**Kick-off: wafer transfer robot that also turns wafers over**

Builders of silicon carbide grinders want a robot for the in-feed side of their machines. It takes a wafer from a cassette, turns it over and lays it on a centring table. They choose from our catalogue and fit it themselves. We plan 300 a year. This is a premium product: uptime and placing accuracy sell it, but cost still counts.

**Work**
- Wafers of 150 and 200 mm, up to 0.5 mm thick; cassette pitch 4.76 and 6.35 mm. Either face may be touched.
- Stations lie around 290°, all facing the robot's axis, with wafer centres up to 670 mm from it and wafer planes 820 to 1080 mm above the deck.
- With a 200 mm wafer, it turns inside a radius of 320 mm.
- Payload 0.5 kg at the wafer centre. Lift 300 mm/s, turn 180°/s, turning over 360°/s.
- It returns to a taught place within 0.1 mm.
- It reports a wafer before gripping it.

**Host machine**
- Deck: four M8 bolts on 270 x 216 mm, two 8 mm dowels 264 mm apart, and a 57 mm opening to an extracted space below.
- Fixed base within 340 x 300 mm and 600 mm high; whole robot under 35 kg.
- The cabinet has room for motor controls and gives 200 V single phase for 430 W of motors, and 24 V. Vacuum of -50 kPa and clean compressed air come in 4 mm tube.
- Abrasive dust is about. Air from inside the robot must not reach the wafers.
- When the stop circuit cuts power, nothing may sink and no wafer may drop.
- Wear parts and motors are changed without unbolting the base.

We have milling, turning, grinding, sheet metal and welding in house or nearby, and regular suppliers for castings, mouldings, extrusions, gears, printed parts, coatings and circuit boards.

**Design reasoning**

**What the brief loads**

With the arm out, I estimate these masses and distances from the column: lower link 3.6 kg at 0.08 m, forearm 2.0 at 0.30, wrist 2.1 at 0.45, hand 0.5 at 0.62, payload 0.5 at 0.75. That makes 2.5 kg m, or 25 N m of overhang, and an inertia of 1.1 kg m². The lift carries about 17 kg, or 170 N.

**1. Reach out with a folding arm**

A 200 mm wafer must retract to 220 mm to turn inside 320 mm, then go out to 670 mm. A slide would need 450 mm of travel, with a slot of that length shedding dust beside the wafers. Two links need only narrow ring gaps.

The hand puts the wafer centre 353 mm before the wrist axis. With the shoulder 75° from sideways, the brief needs links of (670 - 353) / (2 sin 75°) = 164 mm. I make them 204.6 mm, where two stock belts lie in mid take-up. The wafer centre then travels from 118 to 748 mm.

**2. Let belts keep the hand radial**

Motors at elbow and wrist would exceed the 430 W, which lift (200), turn (100), shoulder (100) and flip (30) use up. All stations face the axis, so fixed ratios suffice:
- A fixed 48-tooth pulley at the shoulder drives 24 teeth on the elbow hub.
- A 25-tooth pulley on the elbow post drives 50 at the wrist.

The wrist then moves on a straight radial line. The first belt is HTD 8M, 15 mm wide, with steel cords. At a pitch radius of 61 mm it pulls 22 / 0.061 = 360 N at rated torque and 920 N at the 56 N m peak. Its teeth should bear about 1200 N, still to be tested. Toothed idlers on eccentrics tension both belts from inside, so neither bends backwards.

The fixed pulley stands on a hollow 42CrMo4 post, 20 mm outside and 15 inside. At its 18 mm hexagon, taken as a round tube, 56 N m gives 56,000 / 593 = 94 MPa.

**3. Turn and shoulder share one drive**

Each has a 100 W servo of 0.32 N m, a 2:1 belt and a hollow size 20 strain wave gear. With the circular spline as output, the gear gives 51:1. Torque is 0.32 x 102 x 0.68 = 22 N m, so the extended arm gains 22 / 1.1 = 20 rad/s² and reaches 180°/s in about 0.2 s. Sleeved stop pins limit both axes. The motor sits beside the gear so that the lines can pass through its middle.

**4. Lift with a screw and hold it with a brake**

A belt hoist on a 16 mm pulley radius would need 170 x 0.016 = 2.7 N m, and so another reducer. A 16 x 10 ball screw lets a 0.64 N m motor push 2π x 0.64 x 0.9 / 0.01 = 360 N.

Two 15 mm rails with four blocks guide the carriage. With block rows 62 mm apart, the overhang and the 91 mm from column to screw give (25 + 170 x 0.091) / 0.062 = 650 N, shared by two blocks. That is small for this size, rated at over 5 kN a block.

The brake is in the motor, behind the lift belt. Holding the carriage pulls that belt with only 17 N, but if it breaks, the carriage falls. It goes on the inspection list. Before release, the screw itself must also get a brake that closes without power, and a sensor that drops it as soon as the screw stops following the motor. That brake also holds the carriage during a belt change. Three things are still to be worked out: its torque, which must stop a falling carriage and not just hold 170 x 0.01 / 2π = 0.27 N m; its place, since the screw has room for it only above the top flange, close to the column and under a cover; and the wiring of brake and sensor.

**5. Turn the wafer over in the wrist**

An air actuator would run against its end stops with the wafer on the fork, and any leak would blow out beside the wafers. A 30 W servo with a 50:1 gearhead gives 3.3 N m rated and 8.3 peak, under the coupling's 10. A dog meets adjustable bolts 3° beyond each level pose.

The flip axis lies 137 mm above the lower link. A 200 mm wafer sweeps 100 mm below it, which leaves 37.

**6. A fork that fits the cassette**

At 4.76 mm pitch, a 2 mm fork and a 0.5 mm wafer leave about 1.1 mm above and below. The fork is 7075-T6, 130 mm wide. Ceramic is stiffer, but its channels need diamond grinding and it can't earth the wafer for the capacitive sensor behind the throat.

Two pads of 1080 mm² in all hold 1080 x 0.05 = 54 N. I estimate 0.3 mm of droop under a wafer and 2.3 mm under 0.5 kg. Full payload is therefore not for cassette slots.

**7. Lines through every axis, air downward**

An energy chain takes the lines to the carriage, and hollow shafts take them on to the wrist. They are held on both sides of each joint up to the wrist, on the column's side of the shoulder by their clamped couplers, whose cable ends take the twist; at the flip axis, tube and sensor lead hang in a free loop. The shoulder is the hardest place: 55° on 185 mm, or 297° a metre against 360 allowed.

Nothing rubs on the 127 mm column, which passes a 130 mm hole. At 300 mm/s it displaces 3.8 l/s. A fan of 11 l/s free flow blows down through the deck, so the gaps should draw inward. The vacuum valve latches and keeps its state without power.

**Making 300 a year**

- Links, tables, plates and box walls: 6061-T6, milled. Casting tools would not save the machining of the seats.
- Hubs, column and arm pulleys: 6061-T6, turned; teeth milled.
- Elbow post, wrist shaft and spindle: stainless 303, turned.
- Bearing spacers: ground in one load with their partners.
- Shells and arm covers: 5052 sheet, laser cut; shells bent, forearm cover embossed.
- Cable clamps, trough and belt guard: printed PA12.
- Doweled pairs: one hole and one slot, since two tight holes would fight the scatter of their distance.
- Bought: motors, gears, rails, screw, bearings, belts, idlers, seals, sensors, valve, fan, connectors and cables.

**Assembly and service**

1. Fit rails and carriage back to the upright.
2. Build turn drive and column on the carriage table, and hang it in.
3. Add screw, base plate, lift motor, chain, panel and top flange.
4. Build the shoulder drive on the column head, plug it in 220 mm above the column, and lower it.
5. Fit lower link, elbow, forearm and wrist, clamping the lines at mid-reach.
6. Add flip unit, hand and shells.

The lift belt changes in place. The other belts encircle the lines, which are first unplugged and drawn back. For the shoulder motor, the head lifts out on its cable loop.

**Check against the brief**

- Reach 670 mm: met, 748.
- Turning radius 320 mm: met, 285 when retracted (wrist 235 behind the axis, plus 50).
- Wafer planes 820 to 1080 mm: met, 797 to 1097.
- Stations around 290°: met, 330°.
- Wafers and cassettes: 1.1 mm less 0.3 of droop leaves 0.8 on paper. Tilt, tolerances and the room between the side ribs must be worked out from the cassettes' drawings, then tested in both.
- Payload 0.5 kg: lift met on paper, 360 N for 170. Upside down, 0.5 x 20 x 0.75 = 7.5 N of turning force needs a friction of at least 7.5 / (54 - 5) = 0.15, to be tested. Droop bars it from cassettes, but a wafer weighs only 0.05 kg.
- Lift 300 mm/s: met on paper, 1800 of 3000 rpm. Flip 360°/s: 3000 rpm, to be tested.
- Turn 180°/s: to be tested. It needs 3060 rpm, just above the motor's rated 3000, so its top speed and torque there must be checked before ordering.
- Repeatability 0.1 mm: to be tested. Elbow and wrist have no encoders, so belt stretch and tooth play go unseen; their share must be worked out before release.
- Wafer sensing: to be tested.
- Deck pattern and opening: met, 270 x 216, 264 and 57 mm; the opening's place is to be agreed.
- Base size: met, 300 x 261 x 540 mm with sockets, within 340 x 300 x 600.
- Mass 35 kg: planned at 26 kg, but the parts add up to about 30. Both pass, and the heavier leaves about 5 kg for the missing brake, valve and reservoir; to be weighed.
- Supply: met, 430 W; the cabinet's motor controls must make 48 V for the flip motor.
- Inward air: to be tested with the fan's real back pressure.
- Abrasive dust: not shown. The draught takes it past rails and screw, which need scrapers; wear there, and so uptime, is to be tested.
- Power cut: missed if the lift belt breaks, and missed for the wafer once the host's vacuum fails; until then both hold. A check valve and a reservoir must be added at the inlet before release to take over from there; the volume depends on the leakage from the check valve to the fork, to be measured, and on how long a wafer may hang before someone takes it off, to be settled with the grinders' builders. The model still lacks this valve and reservoir, as well as the screw's own brake and its sensor. Turn, shoulder and flip have no brake. The first two move level and can't sink; the flip axis's balance against gear friction must be worked out, and how far the carriage sinks before its brake closes.
- Service with the base bolted down: provided for belts and motors; to be tried. The ball screw goes in from below, so its way out upward, with arm and top flange off, must be worked out.
- Cost: not costed.

One more weak spot: the shoulder's upper bearing and the post's bearing can't be backed by an anvil, so their inner rings must stay hand-push fits. Whether the upper bearing's ring creeps on its fast shaft is to be tested.

design.py (build123d, millimetres) builds the pieces and their assembly, and ends with product, the parts list, where each made piece names the folder of its shop programs. Its other words: bodies: what moves as one, the first standing still; joins: how the copies of a body hold; joints: a tree, each at 0 in the pose drawn; stops: copies that meet at the end of a range; couples: gears, screws, belts and cables; cables: drawn only; order: each copy with the way it comes from, and how far; show: about six seconds of the product at work; stands: false if it is held, hung or bolted down; mounted: what a wall, door or bench holds; yearly: how many are made in a year; spec: the ratings, loads, sizes and flows of such a product; turn: leaves its place by turning; drives: what moves each axis; tools: tool points with their payload. Part 1 of 6:

FILE: design.py
"""Wafer transfer robot: lift, turn, a belt-coupled two-link arm, a flip wrist and a vacuum fork."""

import functools
import math

from build123d import *


def polar(radius, angle, centre=(0, 0)):
    return centre[0] + radius * math.cos(math.radians(angle)), centre[1] + radius * math.sin(math.radians(angle))


def ring(diameter, count, start=0, centre=(0, 0)):
    return [polar(diameter / 2, start + 360 * k / count, centre) for k in range(count)]


def grid(firsts, seconds):
    return [(a, b) for a in firsts for b in seconds]


def both(*values):
    return [side * value for value in values for side in (-1, 1)]


def mirrored(half):
    """An outline that is symmetric about X, from its half on the +Y side."""
    return [*half, *[(x, -y) for x, y in reversed(half)]]


# ---------------------------------------------------------------- screws, bearings, stock

PITCH = {3: 0.5, 4: 0.7, 5: 0.8, 6: 1, 8: 1.25}  # ISO 261, coarse
CLEARANCE = {3: 3.4, 4: 4.5, 5: 5.5, 6: 6.6, 8: 9}  # ISO 273, medium
COUNTERBORE = {3: 6, 4: 8, 5: 9.5, 6: 11}
CAP_HEAD = {3: (5.5, 2.5), 4: (7, 3), 5: (8.5, 4), 6: (10, 5)}  # ISO 4762: head, key
BUTTON_HEAD = {3: (5.7, 2), 4: (7.6, 2.5), 5: (9.5, 3)}  # ISO 7380: head, key
SUNK_HEAD = {3: 5.5, 5: 11.2}  # ISO 7046 M3, ISO 10642 M5
SUNK_RIM = 0.4  # the hub flange's screws pass close over the elbow post, so their countersinks take the head's rim too: 6.3 across, ISO 15065
CLINCH_HOLE = 4.2  # for M3 nuts and standoffs
CAPTIVE_WASHER = {4: (10, 0.8), 5: (10, 1)}  # under cap screws in slots: outside, thickness
TOOTHED_WASHER, TOOTHED_T = "DIN6798 toothed lock washer 4.3x8x0.5", 0.5  # drawn pressed flat
NUT = {"ISO4032 M3": (5.5, 2.4), "ISO4032 M4": (7, 3.2), "ISO4035 M5x0.5": (8, 2.5), "ISO4035 M16x1": (24, 8), "ISO4035 M12x1": (18, 6)}
LOCKNUT = {"KM1": (12, 1, 22, 4), "KM5": (25, 1.5, 38, 7)}  # DIN 981: thread, pitch, outside, width
BEARING = {"6800": (10, 19, 5), "6804": (20, 32, 7), "6805": (25, 37, 7), "7001": (12, 28, 8), "71805": (25, 37, 7), "71902": (15, 28, 7)}
LEAD_IN = 0.5
PILOT_PLAY = 0.04
PRESS = 0.02  # pressed dowels and outer rings: the hole is reamed or bored this much under
DOWEL_TRAVEL, DOWEL_DEPTH, DOWEL_LEAD = 2, 10, 0.3  # the slot of a clocking dowel: its length less its width, its depth in frame and carriage, its lead-in
SHAFT_FLAT = 0.5  # under the drive pulleys' set screws
NIP = 0.5  # a bearing pair stands this far out of its housing, so that the retainer always clamps the outer rings
LIP_GRIP, SEAL_GRIP = 0.6, 0.2  # the lips and cases of shaft seals are drawn as free
SHEET = 1.52

# ---------------------------------------------------------------- axes and pose

LINK = 204.6  # the centre distance at which both stock belts lie in the middle of their take-up
FOLD = 29
REACH_RANGE = (-35, 75)
MID_REACH = sum(REACH_RANGE) / 2  # the arm stands here while its lines are laid and clamped
TURN_RANGE = 330
STROKE = 300
OVERRUN = 4  # from each end of the stroke to its pad; the limit sensor trips halfway
RAISED = 150
FLIP_RANGE = 180

# ---------------------------------------------------------------- base frame

PLATE_L, PLATE_W, PLATE_T, PLATE_CORNER = 300, 250, 12, 15
FLOOR_BOLTS = grid(both(135), both(108))  # M8 into the host's deck, each through a hollow levelling screw; the shells slide off between them
JACK_D, JACK_PITCH, JACK_L, JACK_FLATS, JACK_HEAD = 16, 1, 22, 19, 6
HOST_PIN_X, HOST_PIN_D, HOST_SLOT = 132, 8, 12  # a hole and a slot for two dowels in the host's deck
BASE_H, FLANGE_T, FLANGE_HALF = 540, 15, 120
INNER_H = BASE_H - FLANGE_T - PLATE_T
SHELL_HALF, SHELL_FLAT, SHELL_T, SHELL_BEND, SHELL_GAP = 118, 74, SHEET, 2, 0.3
SHELL_OUT, SHELL_OUT_FLAT = SHELL_HALF + SHELL_T, SHELL_FLAT + SHELL_T * math.tan(math.radians(22.5))
SHELL_ROWS = (38, 258, 478)
SHELL_WINDOW = (-69, 25, 8, 98)  # left, right, bottom, top
UPRIGHT_HALF, UPRIGHT_T, DATUM_T = 73, 15, 1
CHANNEL_HALF, CHANNEL_DEPTH = 25, 10
UPRIGHT_X = UPRIGHT_T - SHELL_HALF  # the rails' seat
UPRIGHT_BOLTS, UPRIGHT_DOWELS, UPRIGHT_SHELL_Y = both(36, 66), both(51), 60
UPRIGHT_MID = UPRIGHT_X - UPRIGHT_T / 2
POST_T, POST_W, POST_Y = 12.7, 31.75, 9  # flat bar 1/2 x 1 1/4 inch
POST_X = SHELL_HALF - POST_T / 2
FRAME_BOLTS = grid([UPRIGHT_MID], UPRIGHT_BOLTS) + grid([POST_X], both(POST_Y))
FRAME_DOWELS = grid([UPRIGHT_MID], UPRIGHT_DOWELS)
FLANGE_POCKET, FLANGE_POCKET_IN, FLANGE_POCKET_X, FLANGE_POCKET_Y, FLANGE_HUB = 10, 8, -55, 20, 160  # in the underside
COLUMN_HOLE = 130  # nothing rubs on the column: the fan draws air in through the gap round it

# ---------------------------------------------------------------- lift

RAIL_Y, RAIL_W, RAIL_H, RAIL_L, RAIL_Z, RAIL_PITCH = 45, 15, 12.5, 420, 88, 60  # EGR15
RAIL_HOLES = [RAIL_PITCH * (k + 0.5) for k in range(RAIL_L // RAIL_PITCH)]
RAIL_GRIP = 8
BLOCK_W, BLOCK_L, BLOCK_H, BLOCK_UNDER, BLOCK_HOLES = 34, 40, 24, 4.5, both(13)  # EGH15SA
BLOCK_STEEL, BLOCK_CAP_STEP = 23.1, 0.5  # the steel body between the plastic end caps
BLOCK_ROWS = (22, 84)
SCREW_X, SCREW_D, SCREW_LEAD = -91, 16, 10
NUT_D, NUT_L, NUT_FLANGE, NUT_FLATS, NUT_FLANGE_T = 28, 43, 48, 40, 10  # DIN 69051 nut 16 x 10
NUT_CIRCLE = 38  # four of its six holes are used
NUT_FLOAT = 1  # the nut has no pilot: it is tightened where the screw holds it, with the carriage run down
NUT_SCREWS = ring(NUT_CIRCLE, 4, 45)
SUPPORT_Z, SUPPORT_HALF, SUPPORT_T, SUPPORT_LIP = 44, 21, 18, 2
WING_IN, WING_OUT, WING_H, TONGUE_HALF = 26, 37, 37, 18
WING_Y, WING_ROWS = (WING_IN + WING_OUT) / 2, (9, 29)
SUPPORT_BACK = UPRIGHT_X + DATUM_T - SCREW_X
STEADY_Z = BASE_H - FLANGE_T + 1
STEADY_FLOAT = 1  # the thrust pair alone locates the screw: its top journal slides in the steady bearing, with this gap at the shoulder
PAD_D, PAD_T, PAD_X, TOP_PAD_Y = 10, 5, 7, 45
LIFT_PAD = f"PAD {PAD_D}x{PAD_T}"  # hard polyurethane: a pair stops the carriage from full speed
LIFT_CENTRES, LIFT_BELT_ANGLE, LIFT_PULLEY_Z = 175, 24, 18  # HTD 450-5M
LIFT_MOTOR = polar(LIFT_CENTRES, LIFT_BELT_ANGLE, (SCREW_X, 0))
BRIDGE_TURN, BRIDGE_H, BRIDGE_T, BRIDGE_SPAN = 45, 34, 8, 64
BRIDGE_OUTLINE = mirrored([(30, 30), (14, 44), (-30, 44)])
BRIDGE_FEET, BRIDGE_HOLE = grid((-18, 6), both(38)), CLEARANCE[6]  # wide on M4 screws, to tension the belt
TENSION_SLOT = 4
LIMIT_Y, LIMIT_SPOT = 69.5, 28  # both stand upright and look to -Y, at the blocks 1.5 away; from the screw up to the sensing spot
LIMIT_SIDE, LIMIT_L, LIMIT_TAB, LIMIT_TAB_T, LIMIT_SLOT, LIMIT_FACE = 12, 28, 12, 4, 4, 8

# ---------------------------------------------------------------- carriage and column

TABLE_T, BACK_T, BACK_HALF, BACK_H, BACK_NOTCH = 20, 12, 65, 106, (24, 16)
TABLE_Z = SUPPORT_Z + WING_H + PAD_T + OVERRUN + TABLE_T + RAISED
# Heights on the upright at which the lowest and the highest edge of the rail blocks' steel trip the limit sensors
LIMIT_TRIPS = (TABLE_Z - PLATE_T - RAISED + BLOCK_ROWS[0] - BLOCK_STEEL / 2 - OVERRUN / 2, TABLE_Z - PLATE_T - RAISED + STROKE + BLOCK_ROWS[1] + BLOCK_STEEL / 2 + OVERRUN / 2)
LIMIT_ROWS = [trip - LIMIT_SPOT for trip in LIMIT_TRIPS]
BACK_X = UPRIGHT_X + BLOCK_H
BACK_DATUM_Y, BACK_DATUM_W, BACK_DATUM_H = BLOCK_W / 2 - RAIL_Y, 6, 4  # a shoulder that squares the back on the -Y rail's blocks
BACK_BOLTS, BACK_DOWELS = both(32, 56), both(44)
BACK_MID = BACK_X + BACK_T / 2
CHEEK_T, CHEEK_LEG, CHEEK_EDGE, CHEEK_STEPS = 4.76, 92, 8, (44, 60, 76)  # a gusset on each side; its screws count from the corner of the carriage
CHEEK_SCREWS = [(BACK_MID + step, -TABLE_T / 2) for step in CHEEK_STEPS], [(BACK_MID, step - TABLE_T / 2) for step in CHEEK_STEPS]
CLAMP_X = 38  # the face of the table's finger, which carries the energy chain
TABLE_OUTLINE = [(-110, -23), (-88, -23), (-88, -BACK_HALF), (16, -BACK_HALF), (16, -116), (CLAMP_X, -116), (CLAMP_X, -61), (70, -80), (87, -75), (108, -38),
                 (104, -21), (64, 2), (64, 26), (25, BACK_HALF), (-88, BACK_HALF), (-88, 23), (-110, 23)]
TURN_CENTRES, TURN_MOTOR_ANGLE = 92.5, -30  # HTD 276-3M
MOTOR_RECESS = (68, 130, -38, 45, 10)  # inner, outer, right, left, depth
COLUMN_D, COLUMN_BORE, COLUMN_SEAT, COLUMN_SEAT_L = 127, 120.65, 121.5, 20  # tube 5 x 1/8 inch
COLUMN_FOOT, HEAD_LIP, HEAD_ABOVE = 28, 3, 455
COLUMN_L = HEAD_ABOVE - HEAD_LIP - COLUMN_FOOT
COLUMN_SCREW_IN, COLUMN_ANGLES = 9, (15, 75, 135, 195, 255, 315)

# ---------------------------------------------------------------- strain wave drive of turn and shoulder
# Heights count from the top of the table or of the head. The rings are those of an SHF-20-2SH; the hollow input shaft is ordered longer.

GEAR_D, GEAR_SEAT, GEAR_RIM, RACE_TOP, RACE_D, RACE_BORE = 90, -2, 1, 17, 74, 54
SPLINE_D, SPLINE_Z, SPLINE_TOP, FLEX_D, FLEX_WALL = 70, 18, 27, 50.8, 0.6
GEAR_SCREWS, SPLINE_SCREWS, SPLINE_SCREW_Z = ring(84, 12, 15), ring(62, 16), 41.5
GEAR_RATIO = 51  # flexspline fixed, circular spline out
WAVE_BORE, WAVE_END, LOW_BEARING, HIGH_BEARING, END_FLOAT = 21, -35, -12, 32.5, 0.3
INNER_SHOULDER, OUTER_SHOULDER = 28.5, 33  # abutments of a 6805
WAVE_SEAT = BEARING["6805"][1] - PRESS / 2  # K7, so that the thin rings keep their play
# The grease is shut in by a shaft seal below and above the gear (shaft, outside, width) and an O-ring under its rim and on its spline (bore)
GEAR_SEAL, GEAR_RING = {"lower": (25, OUTER_SHOULDER, 4), "upper": (30, 37, 4)}, {"seat": 75, "hub": 52}
SEAL_LEAD, SEAL_LEAD_L = 2.5, 2.2  # ISO 6194-1: the cones that open their lips begin this much under the shaft's diameter, and are this long
# The lower seal goes in last, from below, against a ledge whose bore lets an anvil reach the bearing's inner ring: bore, underside, top
SEAL_LEDGE, LEDGE_UNDER, LEDGE_TOP = 30, -15, -13
LOW_SEAL = LEDGE_UNDER - GEAR_SEAL["lower"][2]
RING_CORD, RING_DEPTH = 1.5, 1.2  # the O-rings are squeezed by 20%
RING_WELL = {where: inside + 2 * RING_CORD for where, inside in GEAR_RING.items()}
SKIRT_Z, SKIRT_BORE, HUB_UNDER, HUB_TOP, HUB_WELL, HUB_SPIGOT = 2, 118, 24, 45, 90, 50
POST_BEARING = 41
PIN_R, PIN_D, STOP_SUNK, HUB_PIN_L = 52, 8, 18, 40  # the hub's pin goes right through it
BUFFER, BUFFER_BORE, PIN_LEAD = "BUFFER polyurethane sleeve 13x18", 7.7, 14.5  # the hub's pin meets it 3 degrees past each end of the range
TURN_PIN_ANGLE = 225
SENSOR_D, SENSOR_L, SENSOR_GAP = 5, 30, 0.5  # inductive barrel M5 x 0.5, set one turn back from its target
SENSOR_TOP = HUB_TOP - HUB_PIN_L - SENSOR_GAP
DRIVE_PULLEY_Z = -34
PLATE_HALF, PLATE_SLOT_Y, MOTOR_PLATE_T = 32, 26, 6
SHOULDER_CENTRES, DECK_TURN = 34.7, 90  # HTD 162-3M
DECK_T, DECK_LEG, DECK_LEG_IN, DECK_LEG_END, DECK_SLIT, DECK_CLAMP_X, DECK_HOLE = 10, 16, 27, 26, 2.5, -15.5, 27
DECK_BACK = -2
DECK_OUTLINE = mirrored([(54, 20), (44, 33), (DECK_LEG_END + 4, 39), (DECK_BACK, 39), (DECK_BACK, 20), (-10, 12), (-24, 12)])
DECK_SCREWS, DECK_SUNK = grid((5, 19), both(33)), 7
DECK_Z = -TABLE_T - DECK_LEG - DECK_T
# The arm's lines are unplugged under the deck: place across the plate, thickness. The flip's coupler is flat like its motor's plug, the others are round
COUPLERS = {"vacuum": (-23, 10), "flip": (-9, 8), "signal": (9, 10), "shoulder home": (23, 10)}
COUPLER_W, COUPLER_L, COUPLER_WAIST, COUPLER_Z, COUPLER_SCREWS = 10, 36, 2, -60, both(33)
COUPLER_CLAMP_T, COUPLER_CLAMP_H = 15, 10
HANGER_T, HANGER_HALF, HANGER_GAP, HANGER_SCREWS = 3.04, 38, 21, grid(both(26), [DECK_T / 2])
HANGER_KNEE, HANGER_FOOT, HANGER_LOW = -74, 29, -152
HANGER_WINDOW = (-9, 9, -132, -72)  # for the shoulder's plug, its cable and a key to its screw: left, right, bottom, top
COLUMN_CLAMP_Z = -142  # all five lines are gripped here, below their plugs
# The service loop in the column: radius of its corners, their count, height of the first, rise to the next, bend
LOOP_R, LOOP_CORNERS, LOOP_Z, LOOP_RISE, LOOP_BEND = 56, 7, 84, 22, 40
SLEEVE_D, SLEEVE_BORE, SLEEVE_FLANGE, SLEEVE_T, SLEEVE_L = 20.4, 17.5, 54, 3, 79.5
SLEEVE_PILOT, SLEEVE_PILOT_H = OUTER_SHOULDER - 0.1, 1.2  # centres it in the fast shaft
SLEEVE_SCREWS = ring(46, 3)

# Servo motors: square, flange, stator, brake, encoder, shaft, shaft length, pilot, pilot height, bolt circle, screw
SERVO = {
    200: dict(side=60, flange=6, stator=62, brake=36, encoder=22, shaft=14, out=30, pilot=50, nose=3, circle=70, screw=5, holes=4),
    100: dict(side=40, flange=5, stator=60, brake=0, encoder=22, shaft=8, out=25, pilot=30, nose=2.5, circle=46, screw=4, holes=2),
    30: dict(side=25, flange=0, stator=48, brake=0, encoder=18, shaft=5, out=14, pilot=20, nose=2, circle=0, screw=0, holes=0),
}
# Their plugs: length, width, height, distance behind the flange, cable. The smaller two pass through the hollow shafts
MOTOR_PLUG = {200: (22, 16, 11, 115, 8), 100: (22, 13, 10, 76, 7), 30: (18, 10, 8, 66, 6)}
PLUG_WALL, PLUG_GLAND, SOCKET_BOSS, SOCKET_TAP = 1.5, 5, 2, 5

# Catalogue pulleys: pitch, teeth, outside, flange, width, bore, hub, hub length, set screw, height of the set screw
PULLEY = {
    "screw": dict(pitch=5, teeth=20, outside=30.7, flange=36, width=13, bore=10, hub=22, neck=8, grub=4, at=17),
    "lift": dict(pitch=5, teeth=20, outside=30.7, flange=36, width=13, bore=14, hub=24, neck=8, grub=4, at=17),
    "motor": dict(pitch=3, teeth=20, outside=18.3, flange=22, width=12, bore=8, hub=16, neck=8, grub=3, at=16),
    "gear": dict(pitch=3, teeth=40, outside=37.4, flange=42, width=12, bore=25, hub=0, neck=0, grub=3, at=6),
}
# The lift's pulleys are keyed opposite their set screws, DIN 6885 A: width, length, depth in the shaft
LIFT_KEY, LIFT_KEY_Z = {"screw": (3, 12, 1.8), "lift": (5, 16, 3)}, 10
DRIVE_BELT_W = 9

# ---------------------------------------------------------------- lower link

SHOULDER_R, ELBOW_R = 81, 55
LINK_H = 50
RIM, RIM_ROUND, COVER_PLAY = 3, 1.5, 0.2
WALL, FLOOR, POCKET_R = 6.5, 5, 7
SHOULDER_LUGS = [polar(70, angle) for angle in (180, -85, 85)]
# The covers meet between two pairs of screws, all outside the circle of the forearm's end; the link cover's tongue closes the hole round the hub's neck
COVER_SEAM, COVER_TONGUE, SEAM_SCREWS = 183.5, 30, ((179, 51.3), (188, 50.2))
SHOULDER_COVER_SCREWS, ELBOW_COVER_SCREWS = SHOULDER_LUGS + mirrored(SEAM_SCREWS[:1]), mirrored(SEAM_SCREWS[1:])
LUG_R, NECK_HOLE = 5.5, 46
LINK_BOLTS, LINK_DOWEL = ring(100, 6, 30), [(-42, 0)]
PAD_START, PAD_TOP, POST_SEAT = 148, 15, 13
# A slot right through the floor lets the plugs go straight into the elbow post; a hatch closes it and the post's screws
CABLE_SLOT, HATCH_PLAN, HATCH_SCREWS = 20.5, (122, 244, -29, 29), grid((128, 238), both(20))
LINK_BELT_Z = 23
TURNED_FLANGE_T, RING_FLANGE_T = 2, 2.28  # of the pulleys
FIXED_POST_D, FIXED_POST_BORE, FIXED_FLANGE, FIXED_FLANGE_T, FIXED_PILOT = 20, 15, 40, 8, 2
FIXED_POST_FLATS, FIXED_POST_CORNER, FIXED_POST_OUT = 18, 3.3, 1  # a hexagon in the deck takes the torque, and the round above it sets the height
FIXED_POST_TOP = HUB_TOP + LINK_BELT_Z - TURNED_FLANGE_T + FIXED_PILOT
FIXED_POST_L = FIXED_POST_TOP - DECK_Z + FIXED_POST_OUT
FIXED_SCREWS, FIXED_DOWEL, FIXED_DISH, FIXED_WEB = ring(30, 4, 45), [(15, 0)], 104, 7

# HTD belts and pulleys, ISO 13050. At the shoulder's peak torque the link's belt pulls 920 N; its teeth in mesh bear 1200 N.
# Pitch, pitch line over the tips, back, width, the pulleys' face; the groove's root radius, depth, flank angle and tip radius
BELT = {
    "link": dict(pitch=8, line=0.69, back=2.2, width=15, face=17, groove=(2.6, 3.5, 7, 1)),
    "forearm": dict(pitch=5, line=0.57, back=1.5, width=9, face=11, groove=(1.52, 2.15, 5, 0.5)),
}
# Belt, teeth, flange. Every pulley has a flange below, and each belt's small pulley and idler one above
WHEEL = {"shoulder": ("link", 48, 127), "hub": ("link", 24, 64), "link": ("link", 20, 54),
         "elbow": ("forearm", 25, 44), "wrist": ("forearm", 50, 83), "forearm": ("forearm", 24, 41)}
LINK_FACE, FORE_FACE = BELT["link"]["face"], BELT["forearm"]["face"]
# Toothed idlers inside the loops, so that no belt is bent backwards. Half a turn of the eccentrics takes up 702.5 to 705.5 and 598.9 to 601.9 of belt;
# without them the loops are 701.8 and 598.6 long. Place of the screw, throw, the eccentric's angle for the nominal belt, screw, thickness of the head
IDLER = {"link": ((146, -27.3), 5, 21, 5, 3), "forearm": ((54, -16.5), 6, -8, 4, 4)}
IDLER_BORE, IDLER_BOSS, IDLER_END, ECCENTRIC_HEAD, ECCENTRIC_FLATS = 20, 30, 2, 24, 21
IDLER_SLEEVE, IDLER_RACE, BAY_PLAY = 23, 27, 0.3  # the link's wall is hollowed for its belt at the full throw
# Screwed flanges: bore, bolt circle
RING_FLANGE = {"hub": (36, 45), "elbow": (25.2, 0), "wrist": (50, 62)}

# ---------------------------------------------------------------- elbow, forearm, wrist pivot

ELBOW_GAP, SPACER_D, SPACER_GAP = 20, 84, 2
HUB_NECK, HUB_PILOT, HUB_PILOT_PLAY, PIVOT_LIP = 42, 58, 0.1, 2
FORE_BOLTS = ring(71, 6, 30)
FORE_RECESS, FORE_SUNK = 82, 1  # a recess in the floor keeps their heads clear of the idler
# Slots of one belt tooth: the forearm's set it square over the lower link, the elbow post's then set the fork radial
FORE_SLOT, POST_SLOT, POST_SUNK, SLOT_PLAY = 9.5, 5.5, 6.5, 0.3
PIVOT_D, PIVOT_BORE, PIVOT_FLANGE, PIVOT_THREAD_L, RELIEF_D, RELIEF_W = 25, 17, 56, 8, 22.8, 2.5
PIVOT_SCREWS, PIVOT_DOWEL = [polar(22, angle) for angle in (60, 120, 240, 300)], [(22, 0)]
KEY_W, KEY_L, KEY_FLOOR, KEYWAY_TOP, KEY_FROM_NUT = 4, 8, 10.3, 14.5, 8  # DIN 6885 A
BUSH_BORE, BUSH_FLANGE, BUSH_FLANGE_T, BUSH_ROOM = 15, 19.5, 1.5, 20  # cable bushes in the hollow shafts
BUSH_WELL, BUSH_SUNK = 21, 3  # the elbow post's lower bush lies clear of the lines' bend
PULLEY_HUB = 31.5
RETAINER_T = 3
RETAINER = {"pivot": (OUTER_SHOULDER, 56, 46), "spindle": (24, 42, 35)}  # bore, outside, bolt circle
FORE_R, FORE_H = 50, 50
FORE_POCKET_END, UNDER_START, UNDER_R, UNDER_H = 139, 131, 42.5, 26
COVER_BITE, COVER_HORN = 62, 7
FORE_COVER_SCREWS = grid((24, 145), both(42))
BOSS_L, BOSS_R, BOSS_H, BOSS_SLOPE, BOSS_ROUND = 47, 33, 5, 45, 3.2
PAN_START, PAN_H, PAN_FLOOR = 125, 7, 1.5
PAN_SCREWS = grid([150], both(46)) + [polar(46, angle, (LINK, 0)) for angle in both(50)]
FORE_BELT_Z = 11
WRIST_BOSS_D, WRIST_BOSS_H, WRIST_BOSS_EDGE = 99, 5, 1.5
WRIST_BOSS_SCREWS = ring(90, 3)
WRIST_BORE, WRIST_PILOT_H, WRIST_BODY, WRIST_WELL = 82, 5, 54, 57
WRIST_LOW_BEARING, WRIST_NUT_Z, WRIST_DISH = 28, 14, 50
COLLAR_D, COLLAR_H, COLLAR_GAP = 84, 14, 1
COLLAR_WEB, COLLAR_SPIGOT, COLLAR_SPIGOT_H = 5, 30, 3
FORE_Z = LINK_H + ELBOW_GAP
BOX_Z = FORE_H + WRIST_BOSS_H + COLLAR_GAP + COLLAR_H
ELBOW_BEARINGS = (LINK_BELT_Z + PIVOT_LIP, FORE_Z + FLOOR - 7)
WRIST_BEARINGS = (WRIST_LOW_BEARING, FORE_H + WRIST_BOSS_H - RETAINER_T - 7)
ELBOW_NUT_Z = FORE_Z + FORE_BELT_Z + FORE_FACE + RING_FLANGE_T
WRIST_FLANGE_Z = BOX_Z - COLLAR_WEB
# Hollow pivots, measured from the flange's outer face: flange, shoulder, the nut's seat, screws
PIVOT = {
    "elbow": (7, ELBOW_BEARINGS[0] - POST_SEAT, ELBOW_NUT_Z - POST_SEAT, 5),
    "wrist": (8, WRIST_FLANGE_Z - WRIST_BEARINGS[1] - 7, WRIST_FLANGE_Z - WRIST_NUT_Z, 4),
}
# Bearing spacers: bore, outside, length. Inner and outer are ground together, equal within 0.002, and stay a pair: they keep the bearings' own preload
SPACER = {
    "elbow inner": (25.1, INNER_SHOULDER, ELBOW_BEARINGS[1] - ELBOW_BEARINGS[0] - 7),
    "elbow outer": (OUTER_SHOULDER, 36.9, ELBOW_BEARINGS[1] - ELBOW_BEARINGS[0] - 7),
    "wrist inner": (25.1, INNER_SHOULDER, WRIST_BEARINGS[1] - WRIST_BEARINGS[0] - 7),
    "wrist outer": (OUTER_SHOULDER, 36.9, WRIST_BEARINGS[1] - WRIST_BEARINGS[0] - 7),
    "spindle inner": (15.1, 18.5, 5),
    "spindle outer": (24, 27.9, 5),
}
SPACER_EDGE = 0.3

# ---------------------------------------------------------------- wrist box; X from the wrist axis, Z from its underside

BOX_R, BOX_BACK, BOX_FRONT, BOX_H = 40, -6, 127, 100
BOX_IN, BOX_TOP = BOX_R - SHEET, BOX_H - SHEET
BOX_FLOOR, BOX_REBATE, BOX_WALL, BULKHEAD_X = 12, 2, 10, 65
WALL_X, WALL_FOOT = BOX_FRONT - BOX_WALL / 2, BOX_FLOOR - BOX_REBATE
WALL_BOLTS, WALL_DOWELS, WALL_DOWEL_DEPTH = both(22), both(11), 7
LID_POSTS, LID_POST_D, LID_FRONT_Y = grid([-21], both(30)), 9.525, 28  # bar 3/8 inch
FLOOR_SIDE_SCREWS = grid((2, 57.5, 113), [6])
BULKHEAD_SIDE_Z, WALL_SIDE_ROWS = 91, (82, 94)
UNION_AT, UNION_HOLE = (47, 81), 8.3
GROMMET_AT, GROMMET_HOLE, GROMMET_BORE, GROMMET_D = (45, 92.5), 8, 5.5, 11
FLIP_Z = 47
FLIP_HEAD, FLIP_HEAD_L, FLIP_PILOT, FLIP_SHAFT, FLIP_SHAFT_L, FLIP_RATIO = 40, 26, 24, 10, 17, 50  # size 11 gearhead
FLIP_HEAD_X = BULKHEAD_X - BOX_WALL / 2
FLIP_SCREWS = ring(46, 4, 45)
COUPLING_X, COUPLING_D, COUPLING_L, COUPLING_GRUBS = 68.5, 26, 22, (4.5, 17.5)
DOG_X, DOG_T, DOG_HUB, DOG_W, DOG_L, DOG_PIN = 91, 6, 22, 8, 30, 3
FLIP_OVERRUN = 1.5  # between dog and stop bolt at each level pose: 3 degrees
STOP_BOLTS, FLIP_SENSOR_Y = grid([DOG_X + DOG_T / 2], both(24)), 27
SPINDLE_BOSS, SPINDLE_BEARINGS, SEAL_D, SEAL_T = 44, (102, 114), 26, 4
SPINDLE_TAIL, SPINDLE_NECK, SPINDLE_NOSE, SPINDLE_NOSE_L, SPINDLE_FLAT = 82, 18, 12, 15, 1
WRIST_BOARD, WRIST_BOARD_X, WRIST_BOARD_HOLES, STANDOFF_L = (44, 52), 10, grid((-10, 17), both(21)), 55
BOARD_T, BOARD_HOLE = 1.6, 3.2
STAND_AT, STAND_T, STAND_FOOT, STAND_FOOT_H = (13.5, -33.7), 4.5, 10, 14  # the middle of the bed for the wrist's clamp
STAND_CLAMP_Z, STAND_SCREWS = 63, grid(both(5), [STAND_FOOT / 2 - STAND_T])  # a key reaches the clamp over the flip motor
BRACKET_OUTLINE = [(116, 58), (158, 58), (158, 72), (127.5, 72), (127.5, 98), (116, 98)]
BRACKET_T = 2.28
CLIP_AT, CLIP_REACH, PLUG_AT = (135, 65), 7, (152, 66)
PLUG_SIZE, PLUG_DROP = (8, 24, 15), 16

# ---------------------------------------------------------------- hand; X from the wrist axis, Z from the flip axis

HOLDER_BACK, HOLDER_FRONT, HOLDER_HALF, HOLDER_H = 150, 211, 34, 22
ROOT_X, NECK_HALF, FORK_T, CLAMP_T = 168, 28, 2, 9
CLAMP_SCREWS, CLAMP_HOLE = grid((178, 206), both(24)), (182, 9, 4.2)
FORK_DOWELS = [(192, -24), (195, 24)]  # staggered, so that the fork fits only one way up
HOLDER_GRUBS = (154.5, 161.5)
PORT_X, PORT_Z, PORT_D, PORT_BORE = 174, -6, 2, 3
HAND_ELBOW_LEG = 15
O_RING_WELL = (5.2, 0.75)
LEAD_SLOT_X, LEAD_SLOT_W, LEAD_SLOT_H = 172, 3.4, 2.6
FORK_HALF, THROAT_R, WAFER_X = 65, 53, 353
FORK_OUTLINE = mirrored([(377, THROAT_R + 2), (367, FORK_HALF), (264, FORK_HALF), (241, NECK_HALF), (ROOT_X, NECK_HALF)])
FORK_CORNER = 3.5
CHANNEL_Y, HORN_Y, CHANNEL_CROSS_X = 16.5, 59, 186
CHANNEL_RUN = [(251, CHANNEL_Y), (305, HORN_Y), (365, HORN_Y)]
BAND_W, BAND_DEPTH, FOIL = 6.6, 0.35, 0.3
VACUUM_W, VACUUM_DEPTH = 3.4, 1.1
# Two suction pads follow the throat and run out along the horns: 1080 mm2 in all
SUCTION_R, SUCTION_ANGLE, SUCTION_END, SUCTION_W, SUCTION_DEPTH, SUCTION_HOLES = 61, 160, 364, 6, 0.3, (340, 358)
SENSOR_X, SENSOR_SIZE, SENSOR_NECK, SENSOR_LEAD, SENSOR_LEAD_END = 284, (18, 25), (6, 10), 3.4, 200
SENSOR_DEPTH, SENSOR_WINDOW = 1.1, (12, 19)

# ---------------------------------------------------------------- panel, vacuum and harness

PANEL_T, PANEL_BEND, PANEL_SIDES, PANEL_H, PANEL_FOOT = 2.28, 2.5, (-72, 28), 180, 34
PANEL_CORNER = 18  # clears the lift motor's bridge
PANEL_Y, PANEL_SCREWS, PANEL_SCREW_IN = SHELL_HALF - 0.2, (-38, -6), 26
SOCKET_COLUMNS, SOCKET_ROWS = (-54, -22, 10), (28, 62)
SOCKET_THREAD, SOCKET_IN, SOCKET_OUT, SOCKET_FLANGE, UNION_THREAD = 16, 14, 18, 25, 12  # M17 hybrid sockets
SOCKETS = [(x, z) for z in SOCKET_ROWS for x in SOCKET_COLUMNS if (x, z) != (SOCKET_COLUMNS[1], SOCKET_ROWS[1])]
SOCKET_KEYS = {"Turn": 60, "Shoulder": 85, "Flip": 110, "Signal": 135, "Lift": 160}  # no plug fits another's socket
VACUUM_INLET, EARTH_AT = (SOCKET_COLUMNS[1], SOCKET_ROWS[1]), (SOCKET_COLUMNS[1], 88)
BOND_AT = (-64, 72)  # bare spot on the base plate for the earth lead
BASE_BOARD, BASE_BOARD_AT, BASE_BOARD_HOLES, BASE_BOARD_LIFT = (92, 64), (-22, 142), grid(both(41), both(27)), 10
# The lift's energy chain stands on end; its radius is eight diameters of the thickest cable in it
CHAIN_R, CHAIN_H, CHAIN_WALL, CHAIN_SIDE, CHAIN_PITCH, CHAIN_LINKS = 55, 15, 2.5, 2, 20, 19
GUIDE_X = CLAMP_X - 2 * CHAIN_R
GUIDE_T, GUIDE_BEND, GUIDE_Z, GUIDE_H, GUIDE_FOOT = 3.04, 3.2, 110, 340, 41
GUIDE_SCREW_X, GUIDE_ROWS, GUIDE_CLAMP_Z = -5, (20, 180, 320), (210, 130)
HARNESS_Y, HARNESS_W, HARNESS_SCREWS, HARNESS_LAND = -93.5, 44, both(4.5), 5
HARNESS_CLAMP_T, HARNESS_CLAMP_H, CABLE_GRIP = 9, 18, 0.5
ARM_CLAMP_T, ARM_CLAMP_L, ARM_CLAMP_W, ARM_CLAMP_SCREWS = 7.5, 10, 30, both(11)
LINK_CLAMP_AT, FORE_CLAMP_AT = (24, 0, 38), (122, 0, FLOOR)  # far from the elbow, to leave its twist a long run
# The trough swings with the link. It holds the link's clamp in the dish of the fixed pulley and carries the lines over its toothed rim
TROUGH_W, TROUGH_LANE, TROUGH_START, TROUGH_END, TROUGH_KEEL = 36, 17, 18, 78, 33
TROUGH_UNDER, TROUGH_FLOOR, TROUGH_TOP, TROUGH_WALL_X = 40.8, 42, 48, 30
TROUGH_RAMP, TROUGH_RISE = (34, 45), (32, 47)  # where its floor and its underside climb
PILLAR_X, PILLAR_L, PILLAR_SCREWS = 72, 12, both(13.5)
INSERT_HOLE = 4  # for M3 heat-set inserts
HARNESS = {"turn": 7, "shoulder home": 3, "turn home": 3, "signal": 4, "shoulder": 7, "flip": 6, "vacuum": 4}
GUARD_X, GUARD_SIZE, GUARD_TUNNEL, GUARD_RAIL, GUARD_SCREWS = -40, (48, 76, 24), (42, 21), (2, 30, 9), [(16, -28), (-16, 28)]  # carries the lines over the lift belt
# The fan blows down through the host's deck, faster than the column displaces air, so that all gaps in base and arm draw inward
FAN_AT, FAN_SIDE, FAN_H, FAN_BORE, FAN_HUB, FAN_SCREWS = (18, -40), 60, 20, 57, 26, grid(both(25), both(25))
# Vacuum units on the base plate: place, turn, length, width, height
VACUUM_UNIT = {"valve": ((70, -20), 90, 36, 16, 26), "switch": ((70, -64), 90, 24, 24, 26), "filter": ((2, -94), 0, 36, 18, 20)}
UNIT_FOOT, UNIT_PORT_Z, UNIT_PORT_L = 3, 11, 4
SETTING_HOLE = 10  # in the shell, in line with the vacuum switch's setting button
FLOOR_RUN_Z, UNDER_TABLE_Z = 40, -60
ARM_LANES = {"signal": -5.5, "flip": 0, "vacuum": 5.5}
SHAFT_LANES = {"signal": (0.8, -4.9), "flip": (-2.8, 0), "vacuum": (0.8, 4.9)}  # in a hollow shaft the thickest line takes the outside of the bend
# Where the plugs stand on the boards
BASE_PLUGS = {"upper limit": (-28, 21), "lower limit": (-14, 21), "turn home": (0, 21), "shoulder home": (14, 21), "switch": (28, 21),
              "host": (-17, -22), "signal": (11, -22), "valve": (28, -22), "fan": (20, -2)}
WRIST_PLUGS = {"signal": (4.5, 20), "flip home": (15, 10), "wafer": (0.5, -20)}
PLUG_TOP = 8.6

# ---------------------------------------------------------------- frames of the links

LINK_ANGLE, FORE_ANGLE = 270 - FOLD, 90 + FOLD
FRAME = Location()
TABLE = Pos(0, 0, TABLE_Z)
HEAD = TABLE * Pos(0, 0, HEAD_ABOVE)
HUB = HEAD * Rot(0, 0, LINK_ANGLE)
LOWER = HUB * Pos(0, 0, HUB_TOP)
ELBOW = LOWER * Pos(LINK, 0, 0)
FORE = ELBOW * Pos(0, 0, FORE_Z) * Rot(0, 0, FORE_ANGLE - LINK_ANGLE)
CARTRIDGE = FORE * Pos(LINK, 0, 0)
YAW = CARTRIDGE * Rot(0, 0, -FORE_ANGLE)
WRIST = YAW * Pos(0, 0, BOX_Z)
HAND = WRIST * Pos(0, 0, FLIP_Z)
OVER, ALONG = Rot(180, 0, 0), Rot(0, 90, 0)
UPRIGHT = Pos(UPRIGHT_X, 0, PLATE_T)
SUPPORT = Pos(SCREW_X, 0, SUPPORT_Z)
BRIDGE = Pos(*LIFT_MOTOR, PLATE_T) * Rot(0, 0, BRIDGE_TURN)
LIFT_SERVO = BRIDGE * Pos(0, 0, BRIDGE_H) * Rot(0, 0, 90) * OVER
TURN_PLATE = TABLE * Rot(0, 0, TURN_MOTOR_ANGLE) * Pos(TURN_CENTRES, 0, -MOTOR_RECESS[4])
DECK = HEAD * Rot(0, 0, DECK_TURN) * Pos(0, 0, DECK_Z)
SHOULDER_PLATE = DECK * Pos(SHOULDER_CENTRES, 0, 0) * OVER
ON_PLATE = Pos(0, 0, MOTOR_PLATE_T) * OVER
ON_SHAFT = Pos(0, 0, SERVO[100]["out"] + 5) * OVER
PANEL = Pos(0, PANEL_Y, PLATE_T)
GUIDE = Pos(GUIDE_X, -UPRIGHT_HALF, GUIDE_Z) * Rot(0, 0, 180)
GUARD = Pos(GUARD_X, (GUARD_X - SCREW_X) * math.tan(math.radians(LIFT_BELT_ANGLE)), PLATE_T)
FAN = Pos(*FAN_AT, PLATE_T)
HANGER = DECK * Plane((DECK_BACK, 0, 0), x_dir=(0, -1, 0), z_dir=(-1, 0, 0)).location
BASE_PCB = PANEL * Pos(BASE_BOARD_AT[0], -BASE_BOARD_LIFT, BASE_BOARD_AT[1]) * Rot(90, 0, 0)
WRIST_PCB = WRIST * Pos(WRIST_BOARD_X, 0, BOX_FLOOR + STANDOFF_L)
CHAIN_ENDS = (Pos(GUIDE_X, HARNESS_Y, GUIDE_CLAMP_Z[0]), TABLE * Pos(CLAMP_X, HARNESS_Y, -TABLE_T / 2))
GUIDE_CLAMP, TABLE_CLAMP = [end * Pos(CHAIN_WALL, 0, 0) for end in CHAIN_ENDS]
LOW_CLAMP = Pos(GUIDE_X, HARNESS_Y, GUIDE_CLAMP_Z[1])
CHAIN_FOOT = 1.5 * CHAIN_PITCH
ARCH_Z = (sum(end.position.Z + CHAIN_FOOT for end in CHAIN_ENDS) + CHAIN_LINKS * CHAIN_PITCH - math.pi * CHAIN_R) / 2
CHEEKS = [TABLE * Plane((BACK_MID, side * BACK_HALF, -TABLE_T / 2), x_dir=way, z_dir=(0, side, 0)).location for side, way in ((-1, (1, 0, 0)), (1, (0, 0, 1)))]
FLIP_GEAR = HAND * Pos(FLIP_HEAD_X, 0, 0) * ALONG
FLIP_SERVO = FLIP_GEAR * Pos(0, 0, -FLIP_HEAD_L) * Rot(0, 0, 90)
UNITS = {name: Pos(*at, PLATE_T) * Rot(0, 0, turn) for name, (at, turn, *_) in VACUUM_UNIT.items()}
LINK_IDLER_Z, FORE_IDLER_Z = LINK_BELT_Z - IDLER_END, FORE_BELT_Z - IDLER_END
IDLERS = {link: frame * Pos(*IDLER[link][0], z) * Rot(0, 0, IDLER[link][2]) * Pos(-IDLER[link][1], 0)
          for link, frame, z in (("link", LOWER, LINK_IDLER_Z), ("forearm", FORE, FORE_IDLER_Z))}
ARM_CLAMPS = (LOWER * Pos(*LINK_CLAMP_AT), FORE * Pos(*FORE_CLAMP_AT), WRIST * Plane((*STAND_AT, STAND_CLAMP_Z), x_dir=(0, 0, 1), z_dir=(0, 1, 0)).location)
SHOULDER_PINS = [polar(PIN_R, 270 + REACH_RANGE[0] - PIN_LEAD), polar(PIN_R, 270 + REACH_RANGE[1] + PIN_LEAD)]
SHOULDER_HOME, TURN_HOME, TURN_PIN = [polar(PIN_R, 270)], [polar(PIN_R, TURN_PIN_ANGLE)], [polar(PIN_R, TURN_PIN_ANGLE - 180)]

# ---------------------------------------------------------------- features

WAY = {"+X": (1, 0, 0), "-X": (-1, 0, 0), "+Y": (0, 1, 0), "-Y": (0, -1, 0), "+Z": (0, 0, 1), "-Z": (0, 0, -1)}
STANDING = (Align.CENTER, Align.CENTER, Align.MIN)

HANGING = (Align.CENTER, Align.CENTER, Align.MAX)


def facing(way, level, points, frame=FRAME):
    """Places on the face that looks that way and lies at that level; points give the other two coordinates."""
    axis = "XYZ".index(way[1])
    return [frame * Plane((*point[:axis], level, *point[axis:]), z_dir=WAY[way]).location for point in points]


def sideways(half, points, frame=FRAME):
    return facing("-Y", -half, points, frame) + facing("+Y", half, points, frame)


def radial(diameter, z, frame=FRAME):
    return [frame * Rot(0, 0, angle) * Pos(diameter / 2, 0, z) * ALONG for angle in COLUMN_ANGLES]


def seen_from(frame, points):
    return [tuple((frame * Pos(*point)).position)[:2] for point in points]


def drill(places, diameter, depth):
    with Locations(*places):
        Cylinder(diameter / 2, depth, align=HANGING, mode=Mode.SUBTRACT)


def bore(places, diameter, depth, lead=LEAD_IN):
    """A seat or dowel hole with its lead-in."""
    drill(places, diameter, depth)
    with Locations(*places):
        Cone(diameter / 2, diameter / 2 + lead, lead, align=HANGING, mode=Mode.SUBTRACT)


def ream(places, diameter, depth):
    bore(places, diameter, depth, DOWEL_LEAD)


def dowel_slot(way, level, dowel, run, diameter, depth):
    """It runs toward the dowel or pilot that locates the piece, and clocks the piece whatever their distance."""
    mouth = Plane((*dowel, level), x_dir=WAY[run], z_dir=-Vector(WAY[way]))
    with BuildSketch(mouth) as walls:
        SlotCenterToCenter(DOWEL_TRAVEL, diameter + PILOT_PLAY)
    extrude(walls.sketch, depth, mode=Mode.SUBTRACT)
    with BuildSketch(mouth) as lead:
        SlotCenterToCenter(DOWEL_TRAVEL, diameter + PILOT_PLAY + 2 * DOWEL_LEAD)
    extrude(lead.sketch, DOWEL_LEAD, taper=45, mode=Mode.SUBTRACT)


def tap(places, size, depth):
    """A blind thread, drilled three pitches deeper."""
    drill(places, size, depth)
    drill(places, size - PITCH[size], depth + 3 * PITCH[size])


def tap_sunk(places, depth):
    """An M3 thread whose mouth clears a countersunk head that stands through a thin cover."""
    tap(places, 3, depth)
    bore(places, 3, depth)


def tap_through(places, size, depth):
    drill(places, size, depth)


def counterbore(places, size, depth, sunk=None):
    drill(places, CLEARANCE[size], depth)
    drill(places, COUNTERBORE[size], sunk or size + 0.5)


def countersink(places, depth, size=3, sunk=0):
    bore(places, CLEARANCE[size], depth, (SUNK_HEAD[size] - CLEARANCE[size]) / 2 + sunk)


def edged(profile, lead=LEAD_IN):
    """A turned profile of (diameter, z) as (radius, z), with a chamfer on each outside corner; a third number sets that chamfer."""
    points = [Vector(corner[0] / 2, corner[1]) for corner in profile]
    sense = sum(a.cross(b).Z for a, b in zip(points, points[1:] + points[:1]))
    result = []
    for k, point in enumerate(points):
        before, after = points[k - 1] - point, points[(k + 1) % len(points)] - point
        size = profile[k][2] if len(profile[k]) > 2 else min(lead, 0.3 * before.length, 0.3 * after.length)
        outside = after.cross(before).Z * sense > 0 and point.X > 0 and size > 0
        result += [point + before.normalized() * size, point + after.normalized() * size] if outside else [point]
    return [(point.X, point.Y) for point in result]


def half_section(profile, lead=LEAD_IN):
    with BuildSketch(Plane.XZ) as sketch:
        Polygon(*edged(profile, lead), align=None)
    return sketch.sketch


def tube(inside, outside, low, high):
    return [(inside, low), (outside, low), (outside, high), (inside, high)]


def rounded(points, radius, plane=Plane.XY):
    with BuildSketch(plane) as sketch:
        Polygon(*points, align=None)
        fillet(sketch.vertices(), radius)
    return sketch.sketch


def oblong(left, right, low, high):
    return [(left, low), (right, low), (right, high), (left, high)]


def octagon(half, flat):
    return mirrored([(half, flat), (flat, half), (-flat, half), (-half, flat)])


def loop(wheels, grow=0):
    """The face inside a band round wheels (x, y, radius), counter-clockwise."""
    wheels = [(x, y, r + grow) for x, y, r in wheels]
    pairs = list(zip(wheels, wheels[1:] + wheels[:1]))
    normals = [math.degrees(math.atan2(b[1] - a[1], b[0] - a[0]) + math.asin((a[2] - b[2]) / math.dist(a[:2], b[:2]))) - 90 for a, b in pairs]
    with BuildSketch() as sketch:
        with BuildLine():
            for (a, b), enter, leave in zip(pairs, normals, normals[1:] + normals[:1]):
                wrap = (leave - enter) % 360
                Line(polar(a[2], enter, a), polar(b[2], enter, b))
                ThreePointArc(*[polar(b[2], enter + wrap * share, b) for share in (0, 0.5, 1)])
        make_face()
    return sketch.sketch


def track(points, width, z=0):
    """A band of that width along the points, with round ends and corners."""
    with BuildSketch(Plane.XY.offset(z)) as sketch:
        for a, b in zip(points, points[1:]):
            SlotCenterPoint(((a[0] + b[0]) / 2, (a[1] + b[1]) / 2), b, width)
    return sketch.sketch


def corners(sketch):
    """The vertices at which an outline has a kink."""
    def ways(vertex):
        ends = [(edge, end) for edge in sketch.edges() for end in (0, 1) if (edge @ end - Vector(vertex)).length < 1e-4]
        return [edge % end for edge, end in ends]
    return [vertex for vertex in sketch.vertices() if abs(ways(vertex)[0].dot(ways(vertex)[-1])) < 0.999]


def hexagon(across_flats, z=0):
    with BuildSketch(Plane.XY.offset(z)) as outline:
        RegularPolygon(across_flats / 2, 6, major_radius=False)
    return outline.sketch


def tip_diameter(wheel):
    link, teeth, _ = WHEEL[wheel]
    return round(teeth * BELT[link]["pitch"] / math.pi - 2 * BELT[link]["line"], 2)


def groove_form(wheel):
    """Half a groove on the X axis: the centres of its root and tip arcs, and the angle at which the tip arc runs into the outside diameter."""
    root, depth, flank, tip = BELT[WHEEL[wheel][0]]["groove"]
    outside = tip_diameter(wheel) / 2
    centre = (outside - depth + root, 0)
    beside = polar(root + tip, 90 + flank, centre)
    run = centre[0] * math.cos(math.radians(flank))
    crest = polar(math.sqrt(run ** 2 + (outside - tip) ** 2 - math.hypot(*beside) ** 2) - run, flank, beside)
    return centre, crest, math.degrees(math.atan2(crest[1], crest[0]))


def tooth_gaps(wheel, z):
    link, teeth, _ = WHEEL[wheel]
    root, _, flank, tip = BELT[link]["groove"]
    centre, crest, run_out = groove_form(wheel)
    foot, knee, rim = polar(root, 90 + flank, centre), polar(tip, flank - 90, crest), polar(tip, run_out, crest)
    with BuildSketch(mode=Mode.PRIVATE) as groove:
        with BuildLine():
            Line(foot, knee)
            RadiusArc(knee, rim, -tip)
            Line(rim, (rim[0] + tip, rim[1]))
            mirror(about=Plane.XZ)
            Line(*mirrored([(rim[0] + tip, rim[1])]))
            ThreePointArc(foot, polar(root, 180, centre), (foot[0], -foot[1]))
        make_face()
    with BuildSketch(Plane.XY.offset(z)) as sketch:
        with PolarLocations(0, teeth):
            add(groove.sketch)
    return sketch.sketch


def idler_screw(link):
    return IDLER[link][0]


def idler_centre(link):
    screw, throw, angle, *_ = IDLER[link]
    return polar(-throw, angle, screw)


def belt_wheels(link, first, second, idler, throw=0):
    return [(0, 0, tip_diameter(first) / 2), (*idler, tip_diameter(link) / 2 + throw), (LINK, 0, tip_diameter(second) / 2)]


def idler_length(link):
    return BELT[link]["face"] + 2 * IDLER_END


def flange_screws(wheel):
    return ring(RING_FLANGE[wheel][1], 3, 60)


def bent_angle(thickness, radius, foot, height, plane):
    """The section of a sheet with a foot, its outer corner at the origin."""
    with BuildSketch(plane) as sketch:
        Polygon((0, 0), (foot, 0), (foot, thickness), (thickness, thickness), (thickness, height), (0, height), align=None)
        fillet(sketch.vertices().sort_by_distance((thickness, thickness, 0))[0], radius)
        fillet(sketch.vertices().sort_by_distance((0, 0, 0))[0], radius + thickness)
    return sketch.sketch


def unit_screws(name):
    return grid([0], both(VACUUM_UNIT[name][3] / 2 + 4))


def harness_lanes():
    """Where each cable lies across a harness clamp, half of them on either side of its screws."""
    edge, lanes = (sum(HARNESS.values()) + HARNESS_LAND) / 2 + 0.7, {}
    for name, d in HARNESS.items():
        edge -= HARNESS_LAND * (name == "shoulder")
        lanes[name], edge = edge - d / 2 - 0.1, edge - d - 0.2
    return lanes


def gear_seat(pins, home):
    """What table and head share: the threads for the gear, the stop pins and the home sensor."""
    tap(facing("+Z", GEAR_SEAT, GEAR_SCREWS), 3, 8)
    ream(facing("+Z", 0, pins), PIN_D - PRESS, TABLE_T)
    tap_through(facing("+Z", 0, home), SENSOR_D, TABLE_T)
    drill(facing("-Z", -TABLE_T, home), CLEARANCE[5], TABLE_T / 2)


# ---------------------------------------------------------------- base frame


def make_base_plate():
    with BuildPart() as plate:
        with BuildSketch():
            RectangleRounded(PLATE_L, PLATE_W, PLATE_CORNER)
        extrude(amount=PLATE_T)
        tap_through(facing("+Z", PLATE_T, FLOOR_BOLTS), JACK_D, PLATE_T)
        ream(facing("-Z", 0, [(-HOST_PIN_X, 0)]), HOST_PIN_D, PLATE_T)
        with BuildSketch():
            with Locations((HOST_PIN_X, 0)):
                SlotOverall(HOST_SLOT, HOST_PIN_D)
        extrude(amount=PLATE_T, mode=Mode.SUBTRACT)
        drill(facing("+Z", PLATE_T, [FAN_AT]), FAN_BORE, PLATE_T)
        tap_through(facing("+Z", 0, FAN_SCREWS, FAN), 4, PLATE_T)
        counterbore(facing("-Z", 0, FRAME_BOLTS), 6, PLATE_T)
        ream(facing("+Z", PLATE_T, FRAME_DOWELS[:1]), 5, PLATE_T)
        dowel_slot("+Z", PLATE_T, FRAME_DOWELS[1], "-Y", 5, DOWEL_DEPTH)
        tap_through(facing("+Z", PLATE_T, grid(PANEL_SCREWS, [PANEL_Y - PANEL_SCREW_IN])), 4, PLATE_T)
        tap(facing("+Z", 0, GUARD_SCREWS, GUARD), 3, 7)
        for name, frame in UNITS.items():
            tap(facing("+Z", PLATE_T, seen_from(frame, unit_screws(name))), 3, 7)
        tap_through(facing("+Z", PLATE_T, [*seen_from(BRIDGE, BRIDGE_FEET), BOND_AT]), 4, PLATE_T)
    return plate.part


def make_top_flange():
    with BuildPart() as flange:
        extrude(rounded(octagon(FLANGE_HALF, SHELL_FLAT + 1), 4), FLANGE_T)
        bore(facing("+Z", FLANGE_T, [(0, 0)]), COLUMN_HOLE, FLANGE_T)
        counterbore(facing("+Z", FLANGE_T, FRAME_BOLTS), 6, FLANGE_T)
        ream(facing("-Z", 0, FRAME_DOWELS[:1]), 5, FLANGE_T)
        dowel_slot("-Z", 0, FRAME_DOWELS[1], "-Y", 5, DOWEL_DEPTH)
        bore(facing("-Z", 0, [(SCREW_X, 0)]), BEARING["6800"][1] - PRESS / 2, BEARING["6800"][2] + 1)
        drill(facing("-Z", 0, [(SCREW_X, 0)]), 15, BEARING["6800"][2] + 3)
        with BuildSketch() as pockets:
            Polygon(*octagon(FLANGE_HALF - FLANGE_POCKET_IN, SHELL_FLAT - 2), align=None)
            Polygon(*oblong(FLANGE_POCKET_X, FLANGE_HALF, FLANGE_POCKET_Y, FLANGE_HALF), align=None, mode=Mode.INTERSECT)
            Circle(FLANGE_HUB / 2, mode=Mode.SUBTRACT)
            fillet(corners(pockets.sketch_local), POCKET_R)
            mirror(about=Plane.XZ)
        extrude(amount=FLANGE_POCKET, dir=(0, 0, 1), mode=Mode.SUBTRACT)
    return flange.part


def make_upright():
    datum = RAIL_Y - RAIL_W / 2
    with BuildPart() as upright:
        with BuildSketch():
            Polygon(*mirrored([(-CHANNEL_DEPTH, CHANNEL_HALF), (DATUM_T, CHANNEL_HALF), (DATUM_T, datum), (0, datum),
                               (0, UPRIGHT_HALF), (-UPRIGHT_T, UPRIGHT_HALF)]), align=None)
        extrude(amount=INNER_H)
        tap(facing("+X", 0, grid(both(RAIL_Y), [RAIL_Z + z for z in RAIL_HOLES])), 3, 10)
        tap(facing("+X", 0, grid([LIMIT_Y], LIMIT_ROWS)), 3, 8)
        tap(facing("+X", DATUM_T, grid(both(WING_Y), [SUPPORT_Z - PLATE_T + z for z in WING_ROWS])), 4, 10)
        tap(facing("-X", -UPRIGHT_T, grid(both(UPRIGHT_SHELL_Y), SHELL_ROWS)), 4, 9)
        tap(facing("-Y", -UPRIGHT_HALF, grid([GUIDE_SCREW_X], [GUIDE_Z - PLATE_T + z for z in GUIDE_ROWS])), 4, 8)
        for way, level in (("-Z", 0), ("+Z", INNER_H)):
            tap(facing(way, level, grid([-UPRIGHT_T / 2], UPRIGHT_BOLTS)), 6, 16.5)
            ream(facing(way, level, grid([-UPRIGHT_T / 2], UPRIGHT_DOWELS)), 5 - PRESS, 10)
    return upright.part


def make_front_post():
    with BuildPart() as post:
        Box(POST_T, POST_W, INNER_H, align=STANDING)
        tap(facing("+X", POST_T / 2, grid(both(POST_Y), SHELL_ROWS)), 4, 9)
        for way, level in (("-Z", 0), ("+Z", INNER_H)):
            tap(facing(way, level, grid([0], both(POST_Y))), 6, 16.5)
    return post.part
